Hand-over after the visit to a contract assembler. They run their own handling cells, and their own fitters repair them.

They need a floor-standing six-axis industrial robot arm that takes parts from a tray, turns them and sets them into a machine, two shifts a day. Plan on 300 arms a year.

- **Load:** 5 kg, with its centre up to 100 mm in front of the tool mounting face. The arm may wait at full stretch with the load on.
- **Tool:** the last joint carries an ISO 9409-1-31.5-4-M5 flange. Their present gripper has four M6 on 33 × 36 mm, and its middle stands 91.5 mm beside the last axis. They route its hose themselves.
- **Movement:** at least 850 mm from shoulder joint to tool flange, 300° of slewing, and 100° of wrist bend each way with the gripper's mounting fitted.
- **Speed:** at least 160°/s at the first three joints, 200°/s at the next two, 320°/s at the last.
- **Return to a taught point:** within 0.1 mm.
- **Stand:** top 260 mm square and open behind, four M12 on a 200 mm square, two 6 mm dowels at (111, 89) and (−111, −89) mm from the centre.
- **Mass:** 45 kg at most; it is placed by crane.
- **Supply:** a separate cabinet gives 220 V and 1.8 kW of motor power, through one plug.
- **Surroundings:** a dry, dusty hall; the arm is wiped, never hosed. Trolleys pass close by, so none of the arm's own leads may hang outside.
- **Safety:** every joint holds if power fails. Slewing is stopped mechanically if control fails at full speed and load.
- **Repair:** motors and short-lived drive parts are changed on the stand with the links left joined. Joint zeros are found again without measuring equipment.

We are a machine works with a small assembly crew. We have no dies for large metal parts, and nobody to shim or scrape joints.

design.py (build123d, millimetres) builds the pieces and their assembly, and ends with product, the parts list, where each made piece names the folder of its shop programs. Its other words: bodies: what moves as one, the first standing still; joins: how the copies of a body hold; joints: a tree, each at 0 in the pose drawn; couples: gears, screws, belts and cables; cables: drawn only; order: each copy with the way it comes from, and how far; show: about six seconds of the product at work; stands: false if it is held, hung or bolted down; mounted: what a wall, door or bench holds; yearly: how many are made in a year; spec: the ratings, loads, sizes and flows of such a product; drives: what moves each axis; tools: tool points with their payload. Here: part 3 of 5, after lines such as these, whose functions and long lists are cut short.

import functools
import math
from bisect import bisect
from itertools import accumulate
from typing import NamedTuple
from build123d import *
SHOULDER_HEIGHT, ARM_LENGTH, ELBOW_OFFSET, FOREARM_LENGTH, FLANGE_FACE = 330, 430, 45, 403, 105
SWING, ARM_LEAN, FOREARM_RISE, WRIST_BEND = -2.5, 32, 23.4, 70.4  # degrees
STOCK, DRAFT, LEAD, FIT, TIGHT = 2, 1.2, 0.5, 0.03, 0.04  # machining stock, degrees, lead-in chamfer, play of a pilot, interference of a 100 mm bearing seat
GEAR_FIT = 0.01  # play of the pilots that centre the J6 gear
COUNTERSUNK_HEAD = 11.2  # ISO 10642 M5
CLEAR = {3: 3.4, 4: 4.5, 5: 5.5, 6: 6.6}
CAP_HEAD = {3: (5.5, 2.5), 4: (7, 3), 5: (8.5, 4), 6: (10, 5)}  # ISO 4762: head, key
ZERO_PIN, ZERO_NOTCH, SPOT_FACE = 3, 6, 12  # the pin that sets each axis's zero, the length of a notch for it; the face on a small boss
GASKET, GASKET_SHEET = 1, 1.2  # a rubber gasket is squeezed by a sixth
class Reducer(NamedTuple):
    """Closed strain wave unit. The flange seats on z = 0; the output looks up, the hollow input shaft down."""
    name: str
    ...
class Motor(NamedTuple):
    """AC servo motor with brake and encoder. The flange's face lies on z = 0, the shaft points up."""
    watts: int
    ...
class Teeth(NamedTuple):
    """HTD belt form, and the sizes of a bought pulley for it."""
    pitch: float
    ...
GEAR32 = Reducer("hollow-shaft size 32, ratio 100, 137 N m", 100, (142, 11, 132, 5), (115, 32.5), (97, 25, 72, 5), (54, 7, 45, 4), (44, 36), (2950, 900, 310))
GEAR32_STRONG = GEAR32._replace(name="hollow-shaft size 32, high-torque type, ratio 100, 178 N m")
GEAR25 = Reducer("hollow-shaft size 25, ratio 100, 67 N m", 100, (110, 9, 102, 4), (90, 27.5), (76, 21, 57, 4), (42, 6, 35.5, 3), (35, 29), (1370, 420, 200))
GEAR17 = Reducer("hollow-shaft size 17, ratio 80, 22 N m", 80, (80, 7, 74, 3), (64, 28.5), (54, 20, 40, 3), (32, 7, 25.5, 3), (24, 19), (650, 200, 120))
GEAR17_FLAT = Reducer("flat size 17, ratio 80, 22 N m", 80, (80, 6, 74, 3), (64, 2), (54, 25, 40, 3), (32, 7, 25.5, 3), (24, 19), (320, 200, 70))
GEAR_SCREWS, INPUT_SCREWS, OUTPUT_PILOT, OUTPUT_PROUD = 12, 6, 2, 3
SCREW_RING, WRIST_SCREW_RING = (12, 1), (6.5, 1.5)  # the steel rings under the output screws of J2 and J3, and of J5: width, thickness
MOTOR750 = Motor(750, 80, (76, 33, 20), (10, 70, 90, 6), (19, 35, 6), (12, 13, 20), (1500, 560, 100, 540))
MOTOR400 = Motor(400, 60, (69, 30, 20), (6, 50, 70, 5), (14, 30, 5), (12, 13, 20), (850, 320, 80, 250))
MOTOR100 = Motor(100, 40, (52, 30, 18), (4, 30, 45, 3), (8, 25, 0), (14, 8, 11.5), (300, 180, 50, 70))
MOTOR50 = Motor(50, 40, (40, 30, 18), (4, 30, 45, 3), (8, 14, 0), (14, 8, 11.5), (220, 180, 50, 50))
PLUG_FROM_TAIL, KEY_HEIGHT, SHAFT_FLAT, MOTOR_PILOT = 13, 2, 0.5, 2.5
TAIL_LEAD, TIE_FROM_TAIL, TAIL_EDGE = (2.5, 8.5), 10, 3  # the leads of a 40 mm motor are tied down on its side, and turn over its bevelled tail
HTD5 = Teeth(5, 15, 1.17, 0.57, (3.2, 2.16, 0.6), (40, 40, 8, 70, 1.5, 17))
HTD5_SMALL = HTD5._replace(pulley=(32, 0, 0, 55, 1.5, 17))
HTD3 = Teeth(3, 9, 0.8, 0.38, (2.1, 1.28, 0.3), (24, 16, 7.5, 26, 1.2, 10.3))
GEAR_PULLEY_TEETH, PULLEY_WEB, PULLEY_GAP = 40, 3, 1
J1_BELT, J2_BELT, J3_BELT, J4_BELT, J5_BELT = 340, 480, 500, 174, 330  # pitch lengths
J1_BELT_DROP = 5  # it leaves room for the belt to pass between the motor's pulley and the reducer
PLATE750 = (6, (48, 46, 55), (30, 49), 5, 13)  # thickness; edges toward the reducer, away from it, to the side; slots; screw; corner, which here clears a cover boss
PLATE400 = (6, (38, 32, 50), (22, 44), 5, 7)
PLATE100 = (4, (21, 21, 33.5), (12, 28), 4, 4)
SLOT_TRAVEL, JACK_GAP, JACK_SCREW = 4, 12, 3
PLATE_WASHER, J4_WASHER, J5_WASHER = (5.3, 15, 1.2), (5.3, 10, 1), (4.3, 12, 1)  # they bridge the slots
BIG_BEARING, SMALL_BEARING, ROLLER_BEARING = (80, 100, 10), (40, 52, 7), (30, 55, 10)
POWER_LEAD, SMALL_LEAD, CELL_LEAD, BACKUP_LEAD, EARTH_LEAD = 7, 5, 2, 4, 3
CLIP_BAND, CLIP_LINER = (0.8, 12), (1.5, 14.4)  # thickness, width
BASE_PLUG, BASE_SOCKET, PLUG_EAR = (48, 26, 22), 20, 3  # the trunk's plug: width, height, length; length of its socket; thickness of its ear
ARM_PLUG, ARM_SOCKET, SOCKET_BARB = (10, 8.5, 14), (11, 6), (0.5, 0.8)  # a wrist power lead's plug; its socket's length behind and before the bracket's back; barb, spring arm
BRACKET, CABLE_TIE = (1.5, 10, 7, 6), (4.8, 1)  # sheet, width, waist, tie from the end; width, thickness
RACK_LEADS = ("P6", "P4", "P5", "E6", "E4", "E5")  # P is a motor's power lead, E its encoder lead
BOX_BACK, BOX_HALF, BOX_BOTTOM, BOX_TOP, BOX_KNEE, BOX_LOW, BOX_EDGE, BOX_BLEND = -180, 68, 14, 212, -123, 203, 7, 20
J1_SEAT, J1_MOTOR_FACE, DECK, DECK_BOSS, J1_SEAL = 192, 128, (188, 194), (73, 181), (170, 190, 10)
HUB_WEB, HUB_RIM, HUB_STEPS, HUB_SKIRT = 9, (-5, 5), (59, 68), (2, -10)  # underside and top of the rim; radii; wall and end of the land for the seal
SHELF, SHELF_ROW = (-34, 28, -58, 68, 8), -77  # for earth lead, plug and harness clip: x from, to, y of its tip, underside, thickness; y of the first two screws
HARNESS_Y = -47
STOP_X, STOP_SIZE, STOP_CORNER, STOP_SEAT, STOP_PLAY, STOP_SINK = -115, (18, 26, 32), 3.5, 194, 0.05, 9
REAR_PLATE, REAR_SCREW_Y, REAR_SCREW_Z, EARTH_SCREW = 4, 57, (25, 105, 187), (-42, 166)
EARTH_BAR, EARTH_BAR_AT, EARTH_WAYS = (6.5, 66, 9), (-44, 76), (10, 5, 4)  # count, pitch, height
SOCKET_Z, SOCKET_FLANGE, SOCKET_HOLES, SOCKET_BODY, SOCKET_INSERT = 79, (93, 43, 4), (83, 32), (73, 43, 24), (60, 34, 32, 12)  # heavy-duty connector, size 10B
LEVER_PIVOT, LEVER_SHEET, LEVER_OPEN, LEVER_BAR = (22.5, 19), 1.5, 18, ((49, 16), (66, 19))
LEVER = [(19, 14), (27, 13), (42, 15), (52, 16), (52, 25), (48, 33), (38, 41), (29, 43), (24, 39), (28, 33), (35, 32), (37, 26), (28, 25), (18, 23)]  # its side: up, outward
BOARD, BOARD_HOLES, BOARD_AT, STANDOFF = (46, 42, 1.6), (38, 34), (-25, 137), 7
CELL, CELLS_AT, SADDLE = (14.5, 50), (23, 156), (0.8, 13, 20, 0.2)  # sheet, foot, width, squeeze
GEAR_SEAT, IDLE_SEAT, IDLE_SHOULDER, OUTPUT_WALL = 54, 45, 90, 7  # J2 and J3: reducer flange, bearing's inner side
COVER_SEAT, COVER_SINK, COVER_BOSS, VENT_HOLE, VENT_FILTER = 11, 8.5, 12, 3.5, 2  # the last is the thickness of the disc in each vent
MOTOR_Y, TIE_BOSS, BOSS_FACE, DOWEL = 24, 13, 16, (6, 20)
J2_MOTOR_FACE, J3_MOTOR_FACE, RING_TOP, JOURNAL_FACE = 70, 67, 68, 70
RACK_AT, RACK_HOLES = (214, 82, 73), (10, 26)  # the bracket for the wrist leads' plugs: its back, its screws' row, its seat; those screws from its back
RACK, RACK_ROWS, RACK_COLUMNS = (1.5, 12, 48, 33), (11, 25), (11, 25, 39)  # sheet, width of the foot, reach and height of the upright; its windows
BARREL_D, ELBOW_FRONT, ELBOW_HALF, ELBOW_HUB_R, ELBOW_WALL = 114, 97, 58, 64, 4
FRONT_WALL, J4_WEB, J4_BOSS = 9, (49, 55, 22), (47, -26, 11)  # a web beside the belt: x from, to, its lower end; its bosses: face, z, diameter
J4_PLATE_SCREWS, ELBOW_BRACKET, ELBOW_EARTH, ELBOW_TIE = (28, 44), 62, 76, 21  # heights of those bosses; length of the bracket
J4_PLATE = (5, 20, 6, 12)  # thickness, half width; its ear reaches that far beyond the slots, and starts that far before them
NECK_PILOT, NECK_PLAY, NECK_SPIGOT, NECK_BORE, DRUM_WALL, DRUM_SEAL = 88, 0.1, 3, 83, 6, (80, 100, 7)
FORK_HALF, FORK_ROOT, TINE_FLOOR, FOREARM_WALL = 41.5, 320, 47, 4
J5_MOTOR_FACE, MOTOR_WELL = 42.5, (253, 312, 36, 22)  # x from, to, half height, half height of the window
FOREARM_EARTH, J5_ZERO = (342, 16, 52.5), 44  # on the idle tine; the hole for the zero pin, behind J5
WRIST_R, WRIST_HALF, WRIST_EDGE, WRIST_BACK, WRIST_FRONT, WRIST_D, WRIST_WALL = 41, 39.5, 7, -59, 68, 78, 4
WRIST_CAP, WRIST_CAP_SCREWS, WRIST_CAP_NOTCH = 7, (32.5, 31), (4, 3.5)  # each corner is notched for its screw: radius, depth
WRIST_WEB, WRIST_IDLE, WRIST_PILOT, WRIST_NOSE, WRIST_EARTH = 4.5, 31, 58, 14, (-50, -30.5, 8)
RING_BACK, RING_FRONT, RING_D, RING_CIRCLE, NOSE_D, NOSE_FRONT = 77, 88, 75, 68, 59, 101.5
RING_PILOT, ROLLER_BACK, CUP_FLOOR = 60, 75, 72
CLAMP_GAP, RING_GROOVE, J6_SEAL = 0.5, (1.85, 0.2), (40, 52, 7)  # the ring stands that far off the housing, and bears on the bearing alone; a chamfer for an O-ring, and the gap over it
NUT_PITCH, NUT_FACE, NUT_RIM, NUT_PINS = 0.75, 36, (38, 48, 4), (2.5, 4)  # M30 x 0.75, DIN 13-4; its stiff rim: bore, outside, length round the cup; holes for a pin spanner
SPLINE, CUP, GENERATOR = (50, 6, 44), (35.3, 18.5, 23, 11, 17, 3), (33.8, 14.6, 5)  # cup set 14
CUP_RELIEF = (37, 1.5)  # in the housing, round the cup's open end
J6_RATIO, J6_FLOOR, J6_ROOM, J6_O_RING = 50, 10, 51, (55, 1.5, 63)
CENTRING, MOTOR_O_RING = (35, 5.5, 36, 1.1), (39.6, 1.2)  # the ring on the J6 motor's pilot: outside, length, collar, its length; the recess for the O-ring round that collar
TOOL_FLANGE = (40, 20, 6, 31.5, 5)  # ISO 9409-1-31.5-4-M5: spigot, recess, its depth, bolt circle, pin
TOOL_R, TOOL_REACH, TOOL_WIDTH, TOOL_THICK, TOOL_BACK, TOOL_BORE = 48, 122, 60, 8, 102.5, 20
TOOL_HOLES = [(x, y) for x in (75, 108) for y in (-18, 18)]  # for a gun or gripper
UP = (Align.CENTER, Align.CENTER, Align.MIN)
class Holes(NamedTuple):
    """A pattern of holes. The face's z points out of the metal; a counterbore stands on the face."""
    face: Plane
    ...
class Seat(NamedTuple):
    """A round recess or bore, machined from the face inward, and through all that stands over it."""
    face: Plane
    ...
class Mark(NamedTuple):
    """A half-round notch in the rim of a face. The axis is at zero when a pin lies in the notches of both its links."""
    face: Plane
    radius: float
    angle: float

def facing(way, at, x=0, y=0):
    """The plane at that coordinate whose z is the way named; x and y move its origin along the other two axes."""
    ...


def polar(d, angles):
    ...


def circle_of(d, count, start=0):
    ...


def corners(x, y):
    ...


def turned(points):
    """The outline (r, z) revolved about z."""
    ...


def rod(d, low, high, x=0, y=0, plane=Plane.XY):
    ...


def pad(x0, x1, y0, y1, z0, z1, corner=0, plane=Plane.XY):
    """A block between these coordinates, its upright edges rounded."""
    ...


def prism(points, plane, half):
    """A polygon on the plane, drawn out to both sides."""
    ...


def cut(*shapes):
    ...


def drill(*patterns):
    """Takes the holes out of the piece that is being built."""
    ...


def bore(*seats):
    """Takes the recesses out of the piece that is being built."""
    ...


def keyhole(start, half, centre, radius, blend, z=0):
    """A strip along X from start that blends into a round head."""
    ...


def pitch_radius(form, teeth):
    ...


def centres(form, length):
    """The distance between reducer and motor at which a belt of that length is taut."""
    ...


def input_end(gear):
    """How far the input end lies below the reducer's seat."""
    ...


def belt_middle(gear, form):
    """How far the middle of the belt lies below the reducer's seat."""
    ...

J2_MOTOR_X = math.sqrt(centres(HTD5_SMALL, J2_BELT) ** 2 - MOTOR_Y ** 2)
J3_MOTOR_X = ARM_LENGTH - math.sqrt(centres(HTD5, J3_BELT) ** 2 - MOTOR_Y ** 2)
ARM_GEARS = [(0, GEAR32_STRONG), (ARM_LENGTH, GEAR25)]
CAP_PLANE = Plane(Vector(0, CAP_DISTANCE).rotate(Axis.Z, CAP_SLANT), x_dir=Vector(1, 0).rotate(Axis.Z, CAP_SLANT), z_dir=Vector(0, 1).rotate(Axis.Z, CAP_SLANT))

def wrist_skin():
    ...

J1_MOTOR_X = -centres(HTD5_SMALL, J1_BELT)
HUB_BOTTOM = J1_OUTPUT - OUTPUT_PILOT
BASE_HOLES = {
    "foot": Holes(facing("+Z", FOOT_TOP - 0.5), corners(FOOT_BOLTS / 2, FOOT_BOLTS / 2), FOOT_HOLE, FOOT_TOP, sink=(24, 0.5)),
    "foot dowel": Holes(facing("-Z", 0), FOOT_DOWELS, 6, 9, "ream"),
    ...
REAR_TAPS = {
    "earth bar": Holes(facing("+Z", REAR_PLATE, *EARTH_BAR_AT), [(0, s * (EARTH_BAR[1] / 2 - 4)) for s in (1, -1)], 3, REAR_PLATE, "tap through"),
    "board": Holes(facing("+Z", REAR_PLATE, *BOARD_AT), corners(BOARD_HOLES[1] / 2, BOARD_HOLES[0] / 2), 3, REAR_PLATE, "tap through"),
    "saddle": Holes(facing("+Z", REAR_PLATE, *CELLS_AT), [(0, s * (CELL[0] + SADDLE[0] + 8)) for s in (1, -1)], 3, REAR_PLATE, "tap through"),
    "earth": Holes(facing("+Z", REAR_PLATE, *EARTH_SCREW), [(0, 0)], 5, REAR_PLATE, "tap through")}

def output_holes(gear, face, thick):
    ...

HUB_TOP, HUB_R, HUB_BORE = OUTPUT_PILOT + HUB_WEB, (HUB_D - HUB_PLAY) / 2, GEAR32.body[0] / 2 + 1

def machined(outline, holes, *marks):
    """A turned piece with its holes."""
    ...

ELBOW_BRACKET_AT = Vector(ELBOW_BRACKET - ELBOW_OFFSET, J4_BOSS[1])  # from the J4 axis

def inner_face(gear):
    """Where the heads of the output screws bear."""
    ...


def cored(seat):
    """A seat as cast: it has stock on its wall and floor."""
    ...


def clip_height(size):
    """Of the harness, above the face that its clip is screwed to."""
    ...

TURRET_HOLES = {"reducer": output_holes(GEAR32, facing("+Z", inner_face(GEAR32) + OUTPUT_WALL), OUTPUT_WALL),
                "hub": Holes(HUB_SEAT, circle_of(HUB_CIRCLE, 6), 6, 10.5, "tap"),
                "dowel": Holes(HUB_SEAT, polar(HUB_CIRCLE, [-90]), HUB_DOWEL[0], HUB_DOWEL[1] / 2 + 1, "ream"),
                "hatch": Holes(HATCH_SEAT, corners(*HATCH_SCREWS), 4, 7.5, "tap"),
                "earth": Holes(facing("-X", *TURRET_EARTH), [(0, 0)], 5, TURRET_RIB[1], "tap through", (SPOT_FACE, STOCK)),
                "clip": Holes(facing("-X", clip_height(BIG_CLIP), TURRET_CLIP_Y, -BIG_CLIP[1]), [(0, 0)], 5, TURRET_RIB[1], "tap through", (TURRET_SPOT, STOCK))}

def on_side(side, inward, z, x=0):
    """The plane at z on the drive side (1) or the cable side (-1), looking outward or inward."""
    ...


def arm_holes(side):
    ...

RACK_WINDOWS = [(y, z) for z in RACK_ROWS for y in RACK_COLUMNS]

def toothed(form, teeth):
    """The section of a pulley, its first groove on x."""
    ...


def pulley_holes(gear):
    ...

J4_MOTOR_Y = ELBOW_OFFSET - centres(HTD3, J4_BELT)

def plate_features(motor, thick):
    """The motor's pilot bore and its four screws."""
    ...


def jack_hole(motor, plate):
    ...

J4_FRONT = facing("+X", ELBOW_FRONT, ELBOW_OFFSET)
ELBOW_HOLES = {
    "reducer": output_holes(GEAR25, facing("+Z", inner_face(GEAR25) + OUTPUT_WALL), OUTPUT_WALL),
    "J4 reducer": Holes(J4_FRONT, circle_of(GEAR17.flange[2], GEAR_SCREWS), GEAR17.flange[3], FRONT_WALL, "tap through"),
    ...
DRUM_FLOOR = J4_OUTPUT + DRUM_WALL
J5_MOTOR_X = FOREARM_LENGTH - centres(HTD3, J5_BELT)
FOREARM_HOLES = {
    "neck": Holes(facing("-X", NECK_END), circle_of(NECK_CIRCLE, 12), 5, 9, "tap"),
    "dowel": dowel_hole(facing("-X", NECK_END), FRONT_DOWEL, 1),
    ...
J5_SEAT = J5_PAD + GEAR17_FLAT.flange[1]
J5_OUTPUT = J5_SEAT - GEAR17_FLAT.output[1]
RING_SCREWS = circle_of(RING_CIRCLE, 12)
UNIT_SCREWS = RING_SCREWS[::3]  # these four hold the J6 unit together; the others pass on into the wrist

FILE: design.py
WRIST_SEATS = {
    "drive": [Seat(facing("+Z", WRIST_HALF), GEAR17_FLAT.body[0] + 2, WRIST_HALF - J5_OUTPUT - OUTPUT_PILOT), Seat(facing("+Z", J5_OUTPUT + OUTPUT_PILOT), GEAR17_FLAT.output[0], OUTPUT_PILOT, LEAD)],
    "datum": [Seat(facing("+Z", J5_OUTPUT), GEAR17_FLAT.shaft[0] + 2 * STOCK, WRIST_WEB + 1.5)],  # bored with the pilot; the bearing seat is centred on it
    "idle": [Seat(facing("-Z", -WRIST_HALF), SMALL_BEARING[1] - TIGHT / 2, WRIST_HALF - WRIST_IDLE, LEAD), Seat(facing("-Z", -WRIST_IDLE), SMALL_BEARING[1] - 4, 2.5),
             Seat(facing("-Z", J5_OUTPUT - WRIST_WEB - 1.5), SMALL_BEARING[1] - 5, 1.5)],
    "front": [Seat(facing("+X", WRIST_FRONT), WRIST_PILOT, WRIST_NOSE, 1)]}
WRIST_HOLES = {"reducer": output_holes(GEAR17_FLAT, facing("+Z", J5_OUTPUT), WRIST_WEB),
               "ring": Holes(facing("+X", WRIST_FRONT), [p for p in RING_SCREWS if p not in UNIT_SCREWS], 3, 10.5, "tap"),
               "earth": Holes(facing("-X", *WRIST_EARTH), [(0, 0)], 5, 8, "tap", (SPOT_FACE, STOCK)),
               "zero": Holes(facing("-Z", -WRIST_HALF, -J5_ZERO), [(0, 0)], ZERO_PIN, 4, "ream"),
               "cap": Holes(facing("-X", WRIST_BACK), corners(*WRIST_CAP_SCREWS), 3, 8, "tap")}


@functools.cache
def wrist_room():
    y, z, along = WRIST_R - WRIST_WALL, WRIST_HALF - WRIST_WALL, facing("+X", 0)
    recess, (bearing, shoulder, _) = WRIST_SEATS["drive"][0], WRIST_SEATS["idle"]
    with BuildPart() as room:
        add([pad(-y, y, -z, z, WRIST_BACK - 10, 0, 4, along), rod(2 * y - 1, 2 - z, z - 2), rod(WRIST_D - 2 * WRIST_WALL - 0.5, -5, WRIST_FRONT - WRIST_NOSE, plane=along)])
        boss, web = recess.d / 2 + 3.5, J5_OUTPUT - WRIST_WEB - 1.5
        cut(turned([(0, web), (boss, web, 4), (boss, WRIST_HALF), (0, WRIST_HALF)]), rod(bearing.d + 10, -WRIST_HALF, shoulder.depth - WRIST_IDLE))
        cut(*[pad(u - math.copysign(4.5, u), 2 * u, v - math.copysign(4.5, v), 2 * v, WRIST_BACK - 20, WRIST_BACK + 13, 4, along) for u, v in corners(*WRIST_CAP_SCREWS)])
        face, u, v = WRIST_EARTH
        cut(rod(SPOT_FACE - 1, face - STOCK, face + 13, u, v, along), pad(u, -WRIST_R, v - 3, v + 3, face + 1, face + 13, plane=along), rod(8, -WRIST_HALF, 7.5 - WRIST_HALF, -J5_ZERO))
        add([rod(WRIST_PILOT - 2 * STOCK, WRIST_FRONT - WRIST_NOSE - 1, WRIST_FRONT + 10, plane=along), cored(recess), rod(GEAR17_FLAT.shaft[0], 0, WRIST_HALF), rod(shoulder.d - 3, -WRIST_HALF - 8, 0)])
    return room.part


def make_wrist_housing():
    with BuildPart() as wrist:
        add(wrist_skin())
        cut(wrist_room())
        add(pad(WRIST_BACK, WRIST_FRONT, -60, 60, -60, 60), mode=Mode.INTERSECT)
        bore(*[s for seats in WRIST_SEATS.values() for s in seats])
        drill(*WRIST_HOLES.values())
    return wrist.part


WRIST_CAP_HOLES = {"screws": Holes(facing("+Z", WRIST_CAP - WRIST_CAP_NOTCH[1]), corners(*WRIST_CAP_SCREWS), CLEAR[3], WRIST_CAP - WRIST_CAP_NOTCH[1])}
WRIST_CAP_POCKET, WRIST_CAP_EDGE = (WRIST_CAP_SCREWS[0] - 4, WRIST_CAP_SCREWS[1] - 4, WRIST_CAP - 3, 7), 2  # half sizes, depth, corner


def make_wrist_cap():
    (x, y, depth, corner), (r, sunk) = WRIST_CAP_POCKET, WRIST_CAP_NOTCH
    with BuildPart() as cap:
        with BuildSketch():
            RectangleRounded(2 * WRIST_R, 2 * WRIST_HALF, WRIST_EDGE + 1)
        extrude(amount=WRIST_CAP)
        chamfer(cap.edges().group_by(Axis.Z)[-1], WRIST_CAP_EDGE)
        cut(pad(-x, x, -y, y, 0, depth, corner))
        cut(*[pad(u - math.copysign(r, u), 2 * u, v - math.copysign(r, v), 2 * v, WRIST_CAP - sunk, WRIST_CAP, r) for u, v in corners(*WRIST_CAP_SCREWS)])
        drill(*WRIST_CAP_HOLES.values())
    return cap.part


# One piece, bored in one chucking, centres bearing, circular spline and motor; the cup sits on the output flange itself.
# So the cup lies within 0.01 of the spline's centre and the generator's hub within 0.02, and its Oldham coupling takes up the rest.
SPLINE_FRONT = CUP_FLOOR - CUP[1]
SPLINE_BACK = SPLINE_FRONT - SPLINE[1]
J6_MOTOR_FACE = SPLINE_BACK - J6_FLOOR
ROLLER_FRONT = ROLLER_BACK + ROLLER_BEARING[2]
J6_SPIGOT, COLLAR_END = (WRIST_PILOT - FIT) / 2, ROLLER_FRONT - RING_GROOVE[1]
O_RING_GROOVE = (J6_O_RING[2] - 1, J6_O_RING[2] + 1, WRIST_PILOT / 2 - 0.8 * J6_O_RING[1])  # from, to, radius

J6_HOUSING = [(CUP_RELIEF[0] / 2, SPLINE_BACK), (CUP_RELIEF[0] / 2, SPLINE_BACK - CUP_RELIEF[1]), (CENTRING[0] / 2, SPLINE_BACK - CUP_RELIEF[1], 0.3),
              (CENTRING[0] / 2, J6_MOTOR_FACE + MOTOR_O_RING[1], 0.3), (MOTOR_O_RING[0] / 2, J6_MOTOR_FACE + MOTOR_O_RING[1]), (MOTOR_O_RING[0] / 2, J6_MOTOR_FACE),
              (J6_SPIGOT, J6_MOTOR_FACE, 3.5), (J6_SPIGOT, O_RING_GROOVE[0]), (O_RING_GROOVE[2], O_RING_GROOVE[0]), (O_RING_GROOVE[2], O_RING_GROOVE[1]), (J6_SPIGOT, O_RING_GROOVE[1]),
              (J6_SPIGOT, WRIST_FRONT), (WRIST_D / 2, WRIST_FRONT, 0.3), (WRIST_D / 2, RING_BACK, LEAD), ((RING_PILOT - FIT) / 2, RING_BACK), ((RING_PILOT - FIT) / 2, COLLAR_END),
              (ROLLER_BEARING[1] / 2, COLLAR_END, RING_GROOVE[0]), (ROLLER_BEARING[1] / 2, ROLLER_BACK), (J6_ROOM / 2, ROLLER_BACK, 0.3), (J6_ROOM / 2, SPLINE_FRONT),
              (SPLINE[0] / 2, SPLINE_FRONT - 1), (SPLINE[0] / 2, SPLINE_BACK)]
SPLINE_SCREWS = circle_of(SPLINE[2], 6, 30)
J6_HOUSING_HOLES = {"spline": Holes(facing("+Z", SPLINE_BACK), SPLINE_SCREWS, 3, 6.5, "tap"),
                    "wrist": Holes(facing("+Z", RING_BACK), WRIST_HOLES["ring"].at, CLEAR[3], RING_BACK - WRIST_FRONT),
                    "ring": Holes(facing("+Z", RING_BACK), UNIT_SCREWS, 3, RING_BACK - WRIST_FRONT, "tap through"),
                    "motor": Holes(facing("-Z", J6_MOTOR_FACE), circle_of(MOTOR50.flange[2], 4, 45), 3, 6.5, "tap")}
RING_LIP, SEAL_BACK = ROLLER_BEARING[1] / 2 - 3, NOSE_FRONT - J6_SEAL[2]
J6_RING = [(RING_PILOT / 2, RING_BACK + CLAMP_GAP, LEAD), (RING_D / 2, RING_BACK + CLAMP_GAP, 0.3), (RING_D / 2, RING_FRONT, 0.3), (NOSE_D / 2, RING_FRONT), (NOSE_D / 2, NOSE_FRONT, LEAD),
           (J6_SEAL[1] / 2, NOSE_FRONT, LEAD), (J6_SEAL[1] / 2, SEAL_BACK), (RING_LIP, SEAL_BACK), (RING_LIP, ROLLER_FRONT), (RING_PILOT / 2, ROLLER_FRONT)]
J6_RING_HOLES = {"ring": Holes(facing("+Z", RING_FRONT), RING_SCREWS, CLEAR[3], RING_FRONT - RING_BACK - CLAMP_GAP)}
J6_MARK = Mark(facing("+Z", NOSE_FRONT), NOSE_D / 2, -90)
CENTRING_R, CENTRING_STEP, CENTRING_END = (CENTRING[0] - GEAR_FIT) / 2, J6_MOTOR_FACE + CENTRING[3], J6_MOTOR_FACE + CENTRING[1]
CENTRING_RING = [(MOTOR50.flange[1] / 2, J6_MOTOR_FACE, 0.3), (CENTRING[2] / 2, J6_MOTOR_FACE, 0.2), (CENTRING[2] / 2, CENTRING_STEP), (CENTRING_R, CENTRING_STEP),
                 (CENTRING_R, CENTRING_END, LEAD), (MOTOR50.flange[1] / 2, CENTRING_END, 0.3)]  # it fills the bore that the wave generator's oval passes
CUP_SCREWS, FLANGE_SEAT, NUT_BACK = circle_of(CUP[4], 6), ROLLER_BEARING[0] / 2, CUP_FLOOR - NUT_RIM[2]
BEARING_NUT = [(FLANGE_SEAT, CUP_FLOOR), (NUT_RIM[0] / 2, CUP_FLOOR), (NUT_RIM[0] / 2, NUT_BACK, 0.3), (NUT_RIM[1] / 2, NUT_BACK, 0.3), (NUT_RIM[1] / 2, ROLLER_BACK - LEAD, 0.3),
               (NUT_FACE / 2 + LEAD, ROLLER_BACK - LEAD), (NUT_FACE / 2, ROLLER_BACK), (FLANGE_SEAT, ROLLER_BACK)]  # tightened to 40 N m, it clamps the inner ring with 8 kN
NUT_HOLES = {"spanner": Holes(facing("-Z", NUT_BACK), circle_of(sum(NUT_RIM[:2]) / 2, NUT_PINS[1]), NUT_PINS[0], ROLLER_BACK - LEAD - NUT_BACK)}
FLANGE_R, RECESS_FLOOR, CUP_PILOT = (TOOL_FLANGE[0] - FIT) / 2, FLANGE_FACE - TOOL_FLANGE[2], (CUP[3] - GEAR_FIT) / 2
FLANGE = [(0, CUP_FLOOR - CUP[5] + LEAD), (CUP_PILOT, CUP_FLOOR - CUP[5] + LEAD, 0.3), (CUP_PILOT, CUP_FLOOR), (FLANGE_SEAT, CUP_FLOOR, 0.3), (FLANGE_SEAT, ROLLER_FRONT),
          (FLANGE_R, ROLLER_FRONT, 1), (FLANGE_R, FLANGE_FACE, LEAD), (TOOL_FLANGE[1] / 2, FLANGE_FACE, LEAD), (TOOL_FLANGE[1] / 2, RECESS_FLOOR), (0, RECESS_FLOOR)]
TOOL_SCREWS, TOOL_PIN = circle_of(TOOL_FLANGE[3], 4, 45), circle_of(TOOL_FLANGE[3], 1)
FLANGE_HOLES = {"tool": Holes(facing("+Z", FLANGE_FACE), TOOL_SCREWS, 5, 8, "tap"), "pin": Holes(facing("+Z", FLANGE_FACE), TOOL_PIN, TOOL_FLANGE[4], 7, "ream"),
                "cup": Holes(facing("-Z", CUP_FLOOR), CUP_SCREWS, 4, 12.5, "tap")}
CUP_WASHER = 1.5


def make_j6_housing():
    return machined(J6_HOUSING, J6_HOUSING_HOLES)


def make_j6_ring():
    return machined(J6_RING, J6_RING_HOLES, J6_MARK)


def make_j6_centring_ring():
    return turned(CENTRING_RING)


def make_j6_bearing_nut():
    return machined(BEARING_NUT, NUT_HOLES)


def make_output_flange():
    return machined(FLANGE, FLANGE_HOLES)


def cup_washer_blank():
    with BuildSketch() as blank:
        Circle(CUP[2] / 2 + 1.5)
        Circle(CUP[3] / 2 - 1, mode=Mode.SUBTRACT)
        with Locations(*CUP_SCREWS):
            Circle(CLEAR[4] / 2, mode=Mode.SUBTRACT)
    return blank.sketch


def make_cup_washer():
    with BuildPart() as washer:
        extrude(cup_washer_blank(), CUP_WASHER)
    return washer.part


TOOL_FACE = TOOL_BACK + TOOL_THICK
TOOL_SEAT = Seat(facing("-Z", TOOL_BACK), TOOL_FLANGE[0], FLANGE_FACE - TOOL_BACK, 0.3)
TOOL_CENTRE = Seat(facing("+Z", TOOL_FACE), TOOL_BORE, TOOL_FACE - FLANGE_FACE, 0.3)
TOOL_PLATE_HOLES = {"flange": Holes(facing("+Z", TOOL_FACE), TOOL_SCREWS, CLEAR[5], TOOL_FACE - FLANGE_FACE, "countersunk"), "tool": Holes(facing("+Z", TOOL_FACE), TOOL_HOLES, 6, TOOL_THICK, "tap through"),
                    "pin": Holes(facing("-Z", FLANGE_FACE), TOOL_PIN, TOOL_FLANGE[4], TOOL_THICK, "ream"),
                    "zero": Holes(facing("+Z", TOOL_FACE), polar(NOSE_D, [J6_MARK.angle]), ZERO_PIN, TOOL_THICK + 0.5, "ream")}


def tool_plate_blank():
    with BuildSketch() as blank:
        add(mirror(keyhole(-TOOL_REACH, TOOL_WIDTH / 2, 0, TOOL_R, 25), Plane.YZ, mode=Mode.PRIVATE))
        fillet(blank.vertices().group_by(Axis.X)[-1], 3)
    return blank.sketch


def make_tool_plate():
    with BuildPart() as plate:
        extrude(Pos(0, 0, TOOL_BACK) * tool_plate_blank(), TOOL_THICK, dir=(0, 0, 1))
        bore(TOOL_SEAT, TOOL_CENTRE)
        drill(*TOOL_PLATE_HOLES.values())
    return plate.part


# ======== Bought parts

RUN = 0.05  # play between the parts of a bought unit


def hexagon(flats, low, high):
    return extrude(Pos(0, 0, low) * RegularPolygon(flats / 2, 6, major_radius=False, mode=Mode.PRIVATE), high - low, mode=Mode.PRIVATE)


@functools.cache
def make_screw(standard, d, length):
    """The face that bears on the work lies on z = 0; a countersunk or set screw has its top there."""
    r, (head, key) = d / 2, CAP_HEAD[d]
    top, key, line = {
        "ISO4762": (d, key, [(head / 2, 0), (head / 2, d, d / 10)]),
        "ISO7380": (0.55 * d, key - 0.5, [(0.95 * d, 0), (0.95 * d, 0.1 * d), (0.75 * d, 0.36 * d), (0.42 * d, 0.55 * d)]),
        "ISO10642": (0, key - 1, [(COUNTERSUNK_HEAD / 2, 0)]),
        "ISO4026": (0, r, []),
        "ISO4017": (0, 0, [])}[standard]
    neck = r - COUNTERSUNK_HEAD / 2 if standard == "ISO10642" else 0
    body, socket = turned([(0, -length), (r, -length, 0.12 * d), (r, neck), *line, (0, top)]), key and hexagon(key, top - 0.45 * d, top)
    head = hexagon(head, 0, 0.7 * d) if standard == "ISO4017" else None
    with BuildPart() as screw:
        add(body)
        cut(socket) if socket else add(head)
    return screw.part


def make_nut(d, flats, height):
    with BuildPart() as nut:
        with BuildSketch():
            RegularPolygon(flats / 2, 6, major_radius=False)
            Circle(d / 2, mode=Mode.SUBTRACT)
        extrude(amount=height)
    return nut.part


def make_dowel(d, length):
    return turned([(0, 0), (d / 2, 0, d / 10), (d / 2, length, d / 10), (0, length)])


@functools.cache
def make_washer(inside, outside, thick):
    return turned([(inside / 2, 0), (outside / 2, 0), (outside / 2, thick), (inside / 2, thick)])


def make_spacer():
    return make_washer(3.2, 6, STANDOFF)


def make_vent_filter():
    """A porous disc, pressed into a cover's vent; its outer face lies on z = 0."""
    return turned([(0, -VENT_FILTER), (VENT_HOLE / 2, -VENT_FILTER), (VENT_HOLE / 2, 0), (0, 0)])


def output_threads(gear):
    return Holes(facing("+Z", gear.output[1]), circle_of(gear.output[2], GEAR_SCREWS), gear.output[3], 2.5 * gear.output[3])


def input_threads(gear):
    return Holes(facing("-Z", -input_end(gear)), circle_of(gear.hub[2], INPUT_SCREWS), gear.hub[3], gear.hub[1] - 0.4)


def output_floor(gear):
    return gear.output[1] - output_threads(gear).depth - 3


def flange_holes(gear):
    return Holes(facing("+Z", gear.flange[1]), circle_of(gear.flange[2], GEAR_SCREWS), gear.flange[3] + 0.5, gear.flange[1])


@functools.cache
def make_reducer_housing(gear):
    body, inside, well, top = (gear.body[0] - FIT) / 2, gear.shaft[0] / 2 + RUN, gear.output[0] / 2 + RUN, gear.output[1] - OUTPUT_PROUD
    return machined([(inside, -gear.body[1]), (body, -gear.body[1], LEAD), (body, 0), (gear.flange[0] / 2, 0, 0.3), (gear.flange[0] / 2, gear.flange[1], 0.3), (body, gear.flange[1]), (body, top, LEAD),
                     (well, top), (well, output_floor(gear) - RUN), (inside, output_floor(gear) - RUN)], {"flange": flange_holes(gear)})


@functools.cache
def make_reducer_output(gear):
    inside, outside = gear.shaft[0] / 2 + RUN, (gear.output[0] - FIT) / 2
    return machined([(inside, output_floor(gear)), (outside, output_floor(gear)), (outside, gear.output[1], LEAD), (inside, gear.output[1])], {"output": output_threads(gear)})


@functools.cache
def make_reducer_input(gear):
    inside, hub, low, top = gear.shaft[1] / 2, (gear.hub[0] - FIT) / 2, -input_end(gear), gear.output[1] - 1
    return machined([(inside, low), (hub, low, 0.3), (hub, -gear.body[1] - RUN), (gear.shaft[0] / 2, -gear.body[1] - RUN), (gear.shaft[0] / 2, top), (inside, top)], {"input": input_threads(gear)})


def make_circular_spline():
    inside, outside = CUP[0] / 2 + 0.1, (SPLINE[0] - GEAR_FIT) / 2
    return machined([(inside, SPLINE_BACK), (outside, SPLINE_BACK, 0.3), (outside, SPLINE_FRONT, 0.3), (inside, SPLINE_FRONT)], {"rim": Holes(facing("+Z", SPLINE_FRONT), SPLINE_SCREWS, 3.5, SPLINE[1])})


def make_flexspline():
    r, inside, boss, back = CUP[0] / 2, GENERATOR[0] / 2 + 0.1, CUP[2] / 2, CUP_FLOOR - CUP[5]
    return machined([(inside, SPLINE_BACK), (r, SPLINE_BACK), (r, CUP_FLOOR - 1, 0.5), (boss, CUP_FLOOR - 1), (boss, CUP_FLOOR), (CUP[3] / 2, CUP_FLOOR), (CUP[3] / 2, back), (boss, back),
                     (boss, CUP_FLOOR - 1.6), (inside, CUP_FLOOR - 1.6)], {"boss": Holes(facing("+Z", CUP_FLOOR), CUP_SCREWS, CLEAR[4], CUP[5])})


GENERATOR_THREAD = Holes(facing("+X", GENERATOR[1] / 2, 0, SPLINE_BACK - GENERATOR[2] / 2), [(0, 0)], 3, GENERATOR[1] / 2 - 2)


SHAFT_THREAD = Holes(facing("+Z", MOTOR50.shaft[1]), [(0, 0)], 3, 8)


def make_wave_generator():
    """A screw draws its hub against the end of the motor's shaft. The cam floats on that hub by an Oldham coupling; they are drawn as one, and the oval round"""
    inside, hub, r, back, web = MOTOR50.shaft[0] / 2, GENERATOR[1] / 2, GENERATOR[0] / 2, SPLINE_BACK - GENERATOR[2], J6_MOTOR_FACE + MOTOR50.shaft[1]
    return machined([(inside, back), (hub, back), (hub, SPLINE_BACK), (r, SPLINE_BACK, 0.3), (r, SPLINE_FRONT, 0.3), (CLEAR[3] / 2, SPLINE_FRONT), (CLEAR[3] / 2, web), (inside, web)], {"set screw": GENERATOR_THREAD})


def motor_section(motor, notched=True):
    """Square, with the corners turned off and notched for the screws."""
    _, _, circle, screw = motor.flange
    head = CAP_HEAD[screw][0]
    with BuildSketch() as shape:
        Rectangle(motor.side, motor.side)
        Circle(circle / 2 + head / 2 + 1.25, mode=Mode.INTERSECT)
        with PolarLocations(circle / 2 + 10 * notched, 4, 45):
            SlotCenterToCenter(20, head + 1.5, mode=Mode.SUBTRACT) if notched else Circle(CLEAR[screw] / 2, mode=Mode.SUBTRACT)
    return shape.sketch


def armature(motor, play=0):
    """The rotor's outline: shaft, magnets, and the tail that carries brake disc and encoder disc."""
    r, core, stator = (motor.shaft[0] - 0.01) / 2 + play, motor.side / 4 + 6 * play, motor.lengths[0]
    tail = 6 - sum(motor.lengths) - play
    return [(0, tail), (r, tail), (r, 8 - stator - play), (core, 8 - stator - play), (core, play - 12), (r, play - 12), (r, motor.shaft[1], LEAD), (0, motor.shaft[1])]


@functools.cache
def make_motor_stator(motor):
    thick, r = motor.flange[0], (motor.flange[1] - (GEAR_FIT if motor is MOTOR50 else FIT)) / 2
    with BuildPart() as stator:
        extrude(motor_section(motor, False), thick, dir=(0, 0, -1))
        extrude(motor_section(motor), motor.lengths[0], dir=(0, 0, -1))
        add(turned([(0, 0), (r, 0), (r, MOTOR_PILOT, 0.3), (0, MOTOR_PILOT)]))
        cut(turned(armature(motor, RUN)))
    return stator.part


@functools.cache
def make_motor_brake(motor):
    with BuildPart() as brake:
        extrude(Pos(0, 0, -motor.lengths[0]) * motor_section(motor), motor.lengths[1], dir=(0, 0, -1))
        cut(turned(armature(motor, RUN)))
    return brake.part


def plug_middles(motor):
    """The power and brake socket, and the encoder socket, side by side."""
    (dx, dy, dz), tail = motor.plug, -sum(motor.lengths)
    x, z = (0, tail - dz / 2) if motor.side == 40 else (motor.side / 2 + dx / 2, tail + PLUG_FROM_TAIL)
    return [Vector(x, sign * (dy / 2 + 1), z) for sign in (1, -1)]


@functools.cache
def make_motor_encoder(motor):
    with BuildPart() as encoder:
        extrude(Pos(0, 0, -sum(motor.lengths[:2])) * motor_section(motor), motor.lengths[2], dir=(0, 0, -1))
        chamfer(encoder.edges().group_by(Axis.Z)[0].sort_by(Axis.X)[-1], TAIL_EDGE)
        with Locations(*plug_middles(motor)):
            Box(*motor.plug)
        cut(turned(armature(motor, RUN)))
    return encoder.part


def driving_face(motor):
    """The radius at which the set screw bears: on the key, or on the flat."""
    return motor.shaft[0] / 2 + (KEY_HEIGHT if motor.shaft[2] else -SHAFT_FLAT)


@functools.cache
def make_motor_rotor(motor):
    d, length, key = motor.shaft
    with BuildPart() as rotor:
        add(turned(armature(motor)))
        if key:
            add(pad(-key / 2, key / 2, 4, length - 2, 0, driving_face(motor), key / 2 - 0.1, facing("+X", 0)))
        else:
            cut(pad(driving_face(motor), d, -d, d, 5.5, length))
        if motor is MOTOR50:
            drill(SHAFT_THREAD)
    return rotor.part


def pulley_thread(form, motor):
    """In the hub or, if there is none, in the middle of a groove."""
    teeth, hub, length, _, thick, face = form.pulley
    r, z = (hub / 2, length / 2) if hub else (pitch_radius(form, teeth), thick + face / 2)
    return Holes(facing("+X", r, 0, z), [(0, 0)], 4, r - motor.shaft[0] / 2 + 1)


@functools.cache
def make_motor_pulley(form, motor):
    """The hub's end lies on z = 0; keyway and set screw are on x."""
    teeth, hub, length, flange, thick, face = form.pulley
    d, _, key = motor.shaft
    with BuildPart() as pulley:
        extrude(Pos(0, 0, length + thick) * toothed(form, teeth), face, dir=(0, 0, 1))
        add([*([rod(hub, 0, length)] if hub else []), rod(flange, length, length + thick), rod(flange, length + thick + face, length + 2 * thick + face)])
        cut(rod(d, 0, 50), *([pad(0, driving_face(motor) + 0.3, -key / 2, key / 2, 0, 50)] if key else []))
        drill(pulley_thread(form, motor))
    return pulley.part


@functools.cache
def make_belt(form, length):
    """Round the reducer's pulley at the origin and the motor's on x."""
    r1, r2, span = pitch_radius(form, GEAR_PULLEY_TEETH), pitch_radius(form, form.pulley[0]), centres(form, length)
    a = math.asin((r1 - r2) / span)
    wrap, run = r1 * (math.pi / 2 + a), span * math.cos(a)

    def point(s, h):
        """s along the pitch line from the back of the first pulley, h outside it."""
        s = (s + length / 2) % length - length / 2
        along = min(max(abs(s) - wrap, 0), run)
        t = math.pi - min(abs(s), wrap) / r1 - max(abs(s) - wrap - run, 0) / r2
        r = r1 + (r2 - r1) * along / run + h
        return span * along / run + r * math.cos(t), math.copysign(r * math.sin(t), s)

    width, depth, _ = form.groove
    half = [(0.2 * width, 0.9 * depth), (0.42 * width, 0.6 * depth), (0.48 * width, 0)]
    tooth = [(-u, h) for u, h in half[::-1]] + half
    with BuildPart() as belt:
        with BuildSketch():
            with BuildLine():
                for s in (wrap, -wrap - run):
                    Line(point(s, form.back), point(s + run, form.back))
                ThreePointArc(*[point(s, form.back) for s in (-wrap, 0, wrap)])
                ThreePointArc(*[point(s, form.back) for s in (wrap + run, length / 2, -wrap - run)])
            make_face()
            Polygon(*[point(k * form.pitch + u, -form.land - h) for k in range(round(length / form.pitch)) for u, h in tooth][::-1], align=None, mode=Mode.SUBTRACT)
        extrude(amount=form.width / 2, both=True)
    return belt.part


def ring_split(size):
    """The radius of the inner ring's shoulder."""
    return size[0] / 2 + 0.15 * (size[1] - size[0])


def raceway(size, play=0):
    """The inner ring's shoulders and the groove between them, in which the rolling elements hold it"""
    r, middle, depth = ring_split(size) + play, size[2] / 2, (size[1] - size[0]) / 20
    return [(r, middle - 2 * depth), (r - depth, middle - depth), (r - depth, middle + depth), (r, middle + 2 * depth)]


@functools.cache
def make_inner_ring(size):
    r, width = size[0] / 2, size[2]
    return turned([(r, 0, 0.3), (ring_split(size), 0), *raceway(size), (ring_split(size), width), (r, width, 0.3)])


@functools.cache
def make_outer_ring(size):
    """With rolling elements and seals, which lie back from the faces."""
    r, width, inside = size[1] / 2, size[2], ring_split(size) + RUN
    shoulder = r - (inside - size[0] / 2)
    return turned([(inside, 0.5), (shoulder, 0.5), (shoulder, 0), (r, 0, 0.3), (r, width, 0.3), (shoulder, width), (shoulder, width - 0.5), (inside, width - 0.5), *raceway(size, RUN)[::-1]])


def make_shaft_seal(size):
    """Its closed side lies on z = 0. Its rubber skin is 0.2 over the bore, and its lip 0.3 under the shaft."""
    lip, r, width = size[0] / 2, size[1] / 2 + 0.1, size[2]
    return turned([(lip + 1, 0), (r, 0), (r, width, 0.4), (r - 1.5, width), (r - 1.5, 1.5), (lip + 2.5, 1.5), (lip + 2.5, width - 1), (lip + 0.8, width - 1), (lip - 0.15, width - 3)])


CORNER_RING = sum(RING_GROOVE) * (1 - math.sqrt(0.5))  # the middle of the three-cornered groove round the J6 bearing


def make_o_ring(middle):
    """Unsqueezed in its groove, which takes a fifth of the cord."""
    with BuildPart() as ring:
        Torus(middle, J6_O_RING[1] / 2)
    return ring.part


# The connector's z points out of the rear plate, its x upward.
SOCKET_SCREWS = Holes(facing("+Z", SOCKET_FLANGE[2]), corners(SOCKET_HOLES[0] / 2, SOCKET_HOLES[1] / 2), CLEAR[4], SOCKET_FLANGE[2])


def centred(size, low, high, corner):
    return pad(-size[0] / 2, size[0] / 2, -size[1] / 2, size[1] / 2, low, high, corner)


def make_connector_housing():
    length, width, height = SOCKET_BODY
    with BuildPart() as housing:
        add([centred(SOCKET_FLANGE, 0, SOCKET_FLANGE[2], 4), centred(SOCKET_BODY, 0, height, 5), centred((length - 5, width - 4), 0, height + 5, 3)])
        for sign in (1, -1):
            add(rod(5, -width / 2 - LEVER_SHEET - 1, width / 2 + LEVER_SHEET + 1, plane=facing("+Y", 0, sign * LEVER_PIVOT[0], LEVER_PIVOT[1])))
        cut(centred(SOCKET_INSERT, 0, 8, 1), centred((length - 8, width - 7), 8, height + 5, 2))
        drill(SOCKET_SCREWS)
    return housing.part


def make_connector_insert():
    _, _, height, behind = SOCKET_INSERT
    with BuildPart() as insert:
        add(centred(SOCKET_INSERT, -behind, height - behind, 1))
        with Locations((0, 0, height - behind)):
            with Locations((-9, 0)), GridLocations(6.5, 6.5, 5, 4):  # the power module
                Cylinder(1.25, 7, align=UP)
            with Locations((19, 0)), GridLocations(3.2, 3.2, 4, 9):  # the signal module
                Cylinder(0.5, 7, align=UP)
    return insert.part


def make_connector_lever():
    """Two hooks and a thumb bar; it turns about y at the origin."""
    half, about = SOCKET_BODY[1] / 2 + 0.2, lambda points: [(x - LEVER_PIVOT[0], z - LEVER_PIVOT[1]) for x, z in points]
    (x0, z0), (x1, z1) = about(LEVER_BAR)
    with BuildPart() as lever:
        with BuildSketch(Plane.XZ.offset(half), Plane.XZ.offset(-half - LEVER_SHEET)) as side:
            Polygon(*about(LEVER), align=None)
            fillet(side.vertices(), 2)
            Circle(2.5 + RUN, mode=Mode.SUBTRACT)
        extrude(amount=LEVER_SHEET)
        add(prism([(x0, z0), (x1, z1), (x1, z1 + 2), (x0 + 4, z0 + 5), (x0 + 3.5, z0 + 9), (x0, z0 + 9)], Plane.XZ, half + 0.5))
    return lever.part


def make_cell():
    r = CELL[0] / 2
    return turned([(0, -CELL[1] / 2), (r, -CELL[1] / 2, LEAD), (r, CELL[1] / 2, LEAD), (0, CELL[1] / 2)])


TAG_SHEET, TAG_END = 0.8, 17


def make_earth_tag():
    with BuildPart() as tag:
        add([rod(9.5, 0, TAG_SHEET), pad(0, 8, -1.7, 1.7, 0, TAG_SHEET), rod(4.5, 7, TAG_END, plane=facing("+X", 0, 0, 2.3))])
        cut(rod(5.3, 0, TAG_SHEET))
    return tag.part


EARTH_WAY_AT = [EARTH_WAYS[1] * (k - (EARTH_WAYS[0] - 1) / 2) for k in range(EARTH_WAYS[0])]
EARTH_BAR_HOLES = Holes(facing("+Z", EARTH_BAR[2]), REAR_TAPS["earth bar"].at, CLEAR[3], EARTH_BAR[2])


def make_earth_bar():
    """Its clamping screws are left off"""
    with BuildPart() as bar:
        add(centred(EARTH_BAR, 0, EARTH_BAR[2], 0))
        drill(EARTH_BAR_HOLES, Holes(facing("+X", EARTH_BAR[0] / 2, 0, EARTH_WAYS[2]), [(y, 0) for y in EARTH_WAY_AT], EARTH_LEAD + 0.2, EARTH_BAR[0]))
    return bar.part


def cable_tie(*held):
    """Drawn tight round these sections, with its head toward +y."""
    width, thick = CABLE_TIE
    with BuildSketch() as inside:
        make_hull([edge for shape in held for edge in shape.edges()])
    top = inside.sketch.bounding_box().max.Y
    with BuildPart() as tie:
        with BuildSketch():
            offset(inside.sketch, thick)
            add(inside.sketch, mode=Mode.SUBTRACT)
        extrude(amount=width / 2, both=True)
        add(pad(-2.5, 2.5, top + thick / 4, top + 5, -3.5, 3.5))
    return tie.part


def make_bracket_tie(bundle):
    """Round the bundle at the origin and a bracket's waist on x."""
    return cable_tie(Circle(bundle[0] / 2), Pos((bundle[0] + BRACKET[0]) / 2, 0) * Rectangle(BRACKET[0], BRACKET[2]))


def make_motor_tie(earths=()):
    """Round a 40 mm motor, the leads that lie side by side on its +x face, and earth leads at these places on its -y face."""
    return cable_tie(motor_section(MOTOR100, False), Pos(MOTOR100.side / 2 + TAIL_LEAD[0], 0) * SlotOverall(6 * SMALL_LEAD, SMALL_LEAD, 90),
                     *[Pos(-x, -(MOTOR100.side + EARTH_LEAD) / 2) * Circle(EARTH_LEAD / 2) for x in earths])


def make_clip_band(size):
    """A rubber-lined P-clip, DIN 3016, screwed shut: its legs lie on z = 0 with the screw at the origin, and the harness runs along x."""
    (t, width), r = CLIP_BAND, clip_height(size)
    along = facing("+X", 0, -size[1], r)
    with BuildPart() as band:
        add([rod(2 * r, -width / 2, width / 2, plane=along), pad(-width / 2, width / 2, -size[1], 0, 0, 2 * t), rod(width, 0, 2 * t)])
        cut(rod(2 * (r - t), -width, width, plane=along), rod(CLEAR[5], 0, 2 * t))
    return band.part


def make_clip_liner(size):
    """Its lips grip the band's edges."""
    bore_r, band, lip, edge, end = size[0] / 2, size[0] / 2 + CLIP_LINER[0], clip_height(size), CLIP_BAND[1] / 2, CLIP_LINER[1] / 2
    with BuildPart() as liner:
        with BuildSketch(facing("+Z", lip, 0, -size[1])):
            Polygon((-end, bore_r), (end, bore_r), (end, lip), (edge, lip), (edge, band), (-edge, band), (-edge, lip), (-end, lip), align=None)
        revolve(axis=Axis((0, -size[1], lip), (1, 0, 0)))
    return liner.part


def plug_shell(x0, x1, inset=0):
    """A length of the trunk's plug or socket. The ear's screw stands at the origin, and the harness runs along x."""
    width, height, _ = BASE_PLUG
    return pad(inset - width / 2, width / 2 - inset, inset, height - inset, x0, x1, 3, facing("+X", 0, SHELF_ROW - HARNESS_Y))


def make_base_plug():
    """Contacts, key and latch are left off"""
    half = BASE_PLUG[2] / 2
    with BuildPart() as plug:
        add([plug_shell(-half, half), pad(-6, 6, -12, 6, 0, PLUG_EAR, 3)])
        cut(plug_shell(-half, -2, 2), rod(CLEAR[5], 0, PLUG_EAR))
    return plug.part


def make_base_socket():
    half = BASE_PLUG[2] / 2
    with BuildPart() as socket:
        add([plug_shell(-half - BASE_SOCKET, -half, 0.5), plug_shell(-half, -2, 2 + RUN)])
    return socket.part


def make_arm_socket(plug):
    """It is pushed through the bracket along z, up to its collar, and two barbs spring out behind the sheet."""
    (width, height, _), (back, front), (barb, arm), t = plug, ARM_SOCKET, SOCKET_BARB, RACK[0] + RUN
    with BuildPart() as socket:
        add([centred(plug, -back, front, 0), centred((width + 2, height + 2), -1.5, 0, 0)])
        for sign in (1, -1):
            side = sign * width / 2
            add(prism([(side, t), (side + sign * barb, t), (side, front)], Plane.XZ, height / 4))
            cut(pad(side - sign * arm, side - 2 * sign * arm, -height, height, 0, front))
    return socket.part


def make_arm_plug(plug):
    """Contacts, key and latch are left off"""
    return centred(plug, ARM_SOCKET[1], ARM_SOCKET[1] + plug[2], 1)


# ======== Where the links stand

def heads(frame, holes, lift=0):
    """Where the screws of those holes stand, when lift lies between their heads and the face."""
    return [frame * holes.face.location * Pos(*p, lift) for p in holes.at]


def backs(frame, holes):
    """The same, for screws that enter the holes from their far end."""
    return [place * Rot(180, 0, 0) for place in heads(frame, holes, -holes.depth)]


BASE = Location()
SWUNG = Rot(0, 0, SWING)
TURRET = SWUNG * Pos(0, 0, SHOULDER_HEIGHT) * Rot(90, 0, 0)
ARM = TURRET * Rot(0, 0, 90 + ARM_LEAN)
ELBOW = ARM * Pos(ARM_LENGTH, 0, 0) * Rot(0, 0, FOREARM_RISE - 90 - ARM_LEAN)
FOREARM = ELBOW * Pos(0, ELBOW_OFFSET, 0)
WRIST = FOREARM * Pos(FOREARM_LENGTH, 0, 0) * Rot(0, 0, -WRIST_BEND)
J4_LINE, J6_LINE = (link * facing("+X", 0).location for link in (FOREARM, WRIST))  # z along the axis, x up

REAR = facing("+X", BOX_BACK - GASKET - REAR_PLATE).location
SOCKET = REAR * Plane((0, SOCKET_Z, 0), x_dir=(0, 1, 0), z_dir=(0, 0, -1)).location
PANEL, EARTH = REAR * Pos(*BOARD_AT, REAR_PLATE + STANDOFF), REAR * Pos(*EARTH_SCREW, REAR_PLATE)
CELLS = [REAR * facing("+X", CELLS_AT[0], CELLS_AT[1] + sign * CELL[0] / 2, REAR_PLATE + CELL[0] / 2).location for sign in (1, -1)]
STOP, HUB_PLACE = Pos(STOP_X, 0, STOP_SEAT), SWUNG * Pos(0, 0, HUB_BOTTOM)
J1_LINER, J4_LINER = HUB_PLACE * Pos(0, 0, HUB_TOP), J4_LINE * Pos(0, 0, DRUM_FLOOR) * Rot(0, 0, 15)
JOURNALS = [ARM * on_side(-1, False, JOURNAL_FACE, x).location for x, _ in ARM_GEARS]
J5_JOURNAL = FOREARM * on_side(-1, False, TINE_FLOOR, FOREARM_LENGTH).location
IDLERS = [link * on_side(-1, False, z).location for link, z in ((TURRET, IDLE_SEAT), (ELBOW, IDLE_SEAT), (WRIST, WRIST_IDLE))]
SCREW_RINGS = [link * Pos(0, 0, inner_face(gear) - SCREW_RING[1]) for link, gear in ((TURRET, GEAR32), (ELBOW, GEAR25))] + [WRIST * Pos(0, 0, J5_OUTPUT - WRIST_WEB - WRIST_SCREW_RING[1])]
CLIPS = [*heads(BASE, BASE_HOLES["clip"]), *heads(TURRET, TURRET_HOLES["clip"]), *heads(ARM, arm_holes(-1)["shoulder clip"]), *heads(ARM, arm_holes(-1)["elbow clip"])]

TRUNK_PLUG, RACK_PLACE = BASE_HOLES["plug"].face.location, ARM * facing("-Z", -RACK_AT[2], *RACK_AT[:2]).location
WRIST_PLUGS = {lead: RACK_PLACE * facing("+X", 0, *window).location for lead, window in zip(RACK_LEADS, RACK_WINDOWS)}
POWER_PLACES, SIGNAL_PLACES = ([place for lead, place in WRIST_PLUGS.items() if lead[0] == kind] for kind in "PE")
BRACKET_PLACE = heads(ELBOW, ELBOW_HOLES["bracket"])[0] * Rot(0, 0, ELBOW_BRACKET_AT.get_angle(Vector(1, 0)))
BRACKET_TIE = BRACKET_PLACE * Pos(-ELBOW_BRACKET_AT.length, 0, ELBOW_TIE - BRACKET[3])
EARTH_POINTS = {  # the bare face on each link, and the ways in which its terminals point
    "base": (*heads(BASE, BASE_HOLES["earth"]), [180]), "turret": (*heads(TURRET, TURRET_HOLES["earth"]), [0, 80]), "upper arm": (*heads(ARM, arm_holes(-1)["earth"]), [180, 0]),
    "elbow": (*heads(ELBOW, ELBOW_HOLES["earth"]), [-110, -65]), "forearm": (*heads(FOREARM, FOREARM_HOLES["earth"]), [180, -140]), "wrist": (*heads(WRIST, WRIST_HOLES["earth"]), [90])}
TERMINAL_PLACES = [("base", EARTH)] + [(body, face * Location((0, 0, k * TAG_SHEET), angle)) for body, (face, angles) in EARTH_POINTS.items() for k, angle in enumerate(angles)]
EARTH_BAR_PLACE = REAR * Pos(*EARTH_BAR_AT, REAR_PLATE)
CAP_GASKET, CAP = (ELBOW * CAP_PLANE.offset(z).location for z in ((GASKET - GASKET_SHEET) / 2, GASKET))
LIDS = [FOREARM, FOREARM * Rot(180, 0, 0)]
WRIST_TAIL, J6_MOTOR = WRIST * facing("-X", WRIST_BACK).location, J6_LINE * Pos(0, 0, J6_MOTOR_FACE)


def way(place, local=(0, 0, 1)):
    """A direction of that frame, in the robot's."""
    return (place * Pos(*local)).position - place.position


class Drive(NamedTuple):
    """A motor on its slotted plate, a belt and a reducer."""
    name: str
    gear: Reducer
    motor: Motor
    form: Teeth
    length: int
    bodies: tuple  # the links that carry the reducer's housing and its output
    housing: Location
    output: Location
    plate: Location
    plugs: float  # their turn on the plate
    wall: float  # under the heads of the output screws
    shift: float = 0  # of the belt, away from the reducer

    def lined_up(self, place):
        """That frame, turned so that its x runs from the reducer to the motor."""
        z, span = way(place), self.plate.position - self.housing.position
        return Plane(place.position, x_dir=span - z * span.dot(z), z_dir=z).location

    input = property(lambda self: self.lined_up(self.housing))
    pulley = property(lambda self: self.input * Pos(0, 0, -input_end(self.gear)) * Rot(180, 0, 0))
    belt = property(lambda self: self.input * Pos(0, 0, -belt_middle(self.gear, self.form) - self.shift))
    stator = property(lambda self: self.plate * Rot(0, 0, self.plugs))
    rotor = property(lambda self: self.lined_up(self.plate))

    @property
    def pinion(self):
        _, _, hub, _, flange, face = self.form.pulley
        return self.rotor * Pos(0, 0, (self.belt.position - self.plate.position).dot(way(self.plate)) - hub - flange - face / 2)


INWARD = facing("-Z", GEAR_SEAT).location
J1 = Drive("J1", GEAR32, MOTOR400, HTD5_SMALL, J1_BELT, ("base", "turret"), Pos(0, 0, J1_SEAT) * Rot(0, 0, 15), SWUNG * Pos(0, 0, J1_SEAT),
           Pos(J1_MOTOR_X, 0, J1_MOTOR_FACE) * Rot(0, 0, 180), -90, HUB_WEB, J1_BELT_DROP)
J2 = Drive("J2", GEAR32_STRONG, MOTOR750, HTD5_SMALL, J2_BELT, ("upper arm", "turret"), ARM * INWARD, TURRET * INWARD,
           ARM * Pos(J2_MOTOR_X, MOTOR_Y, J2_MOTOR_FACE) * Rot(0, 0, 180), 180, OUTPUT_WALL + SCREW_RING[1])
J3 = Drive("J3", GEAR25, MOTOR400, HTD5, J3_BELT, ("upper arm", "elbow"), ARM * Pos(ARM_LENGTH, 0, 0) * INWARD, ELBOW * INWARD,
           ARM * Pos(J3_MOTOR_X, MOTOR_Y, J3_MOTOR_FACE), 180, OUTPUT_WALL + SCREW_RING[1])
J4 = Drive("J4", GEAR17, MOTOR100, HTD3, J4_BELT, ("elbow", "forearm"), ELBOW * J4_FRONT.location, J4_LINE * Pos(0, 0, ELBOW_FRONT),
           ELBOW * facing("+X", J4_BOSS[0] - J4_PLATE[0], J4_MOTOR_Y).location, -90, DRUM_WALL, 1)
J5 = Drive("J5", GEAR17_FLAT, MOTOR100, HTD3, J5_BELT, ("forearm", "wrist"), FOREARM * facing("-Z", J5_SEAT, FOREARM_LENGTH).location * Rot(0, 0, 15), WRIST * facing("-Z", J5_SEAT).location,
           FOREARM * Pos(J5_MOTOR_X, 0, J5_MOTOR_FACE), 180, WRIST_WEB + WRIST_SCREW_RING[1])
DRIVES = [J1, J2, J3, J4, J5]
J6_STATOR = J6_MOTOR * Rot(0, 0, -90)
JACKS = [d.plate * jack_hole(d.motor, plate).face.location for d, plate in ((J2, PLATE750), (J3, PLATE400))]
SMALL_MOTORS = [("elbow", MOTOR100, J4.stator), ("forearm", MOTOR100, J5.stator), ("wrist", MOTOR50, J6_STATOR)]
MOTOR_TIES = [stator * Pos(0, 0, TIE_FROM_TAIL - sum(motor.lengths)) for _, motor, stator in SMALL_MOTORS]
WASHERS = {  # where those on each motor plate lie, and their size
    "J1": (heads(BASE, BASE_HOLES["motor"], PLATE400[0]), PLATE_WASHER), "J2": (heads(ARM, arm_holes(1)["J2 motor"], PLATE750[0]), PLATE_WASHER),
    "J3": (heads(ARM, arm_holes(1)["J3 motor"], PLATE400[0]), PLATE_WASHER), "J4": (heads(ELBOW, ELBOW_HOLES["J4 motor"], J4_PLATE[0]), J4_WASHER),
    "J5": (heads(FOREARM, FOREARM_HOLES["motor"], PLATE100[0]), J5_WASHER)}


# ======== Screws but for those of covers, neck and wrist ring

class Screws(NamedTuple):
    d: int
    length: int
    places: list
    body: str
    standard: str = "ISO4762"
    finish: str = "blackened steel"


def motor_screws(motor, place, length, body):
    return Screws(motor.flange[3], length, heads(place, plate_features(motor, 0)[1], motor.flange[0]), body)


def set_screw(motor, place, thread, length, body):
    return Screws(thread.d, length, heads(place, thread, driving_face(motor) + length - thread.face.origin.X), body, "ISO4026")


def drive_screws(drive, flange, output, motor, grub, plate):
    """The six sets that every belted drive has, by their lengths."""
    gear, (fixed, moving), (washers, (hole, _, thick)) = drive.gear, drive.bodies, WASHERS[drive.name]
    return {f"{drive.name} reducer screw": Screws(gear.flange[3], flange, (backs if drive is J5 else heads)(drive.housing, flange_holes(gear)), fixed),
            f"{drive.name} output screw": Screws(gear.output[3], output, heads(drive.output, output_threads(gear), drive.wall), moving),
            f"{drive.name} pulley screw": Screws(gear.hub[3], 8, heads(drive.pulley, pulley_holes(gear)["web"]), f"{drive.name} input"),
            f"{drive.name} motor screw": motor_screws(drive.motor, drive.plate, motor, fixed),
            f"{drive.name} set screw": set_screw(drive.motor, drive.pinion, pulley_thread(drive.form, drive.motor), grub, f"{drive.name} rotor"),
            f"{drive.name} plate screw": Screws(int(hole), plate, [place * Pos(0, 0, thick) for place in washers], fixed)}


def earth_screw(body, length):
    face, terminals = EARTH_POINTS[body]
    return Screws(5, length, [face * Pos(0, 0, len(terminals) * TAG_SHEET)], body, finish="zinc steel")


def clip_screws(clips, body):
    return Screws(5, 10, [place * Pos(0, 0, 2 * CLIP_BAND[0]) for place in clips], body, finish="zinc steel")


GREEN = "#a4e878 paint"
SCREWS = {
    **drive_screws(J1, 25, 20, 12, 8, 16), **drive_screws(J2, 25, 16, 16, 8, 16), **drive_screws(J3, 20, 16, 12, 8, 16), **drive_screws(J4, 16, 12, 8, 4, 16), **drive_screws(J5, 14, 12, 8, 4, 12),
    "Tension screw": Screws(JACK_SCREW, 16, [place * Pos(0, 0, JACK_GAP - 0.7 * JACK_SCREW) for place in JACKS], "upper arm", "ISO4017", "zinc steel"),
    "J1 tension screw": Screws(JACK_SCREW, 20, heads(BASE, BASE_HOLES["tension"]), "base", finish="zinc steel"),
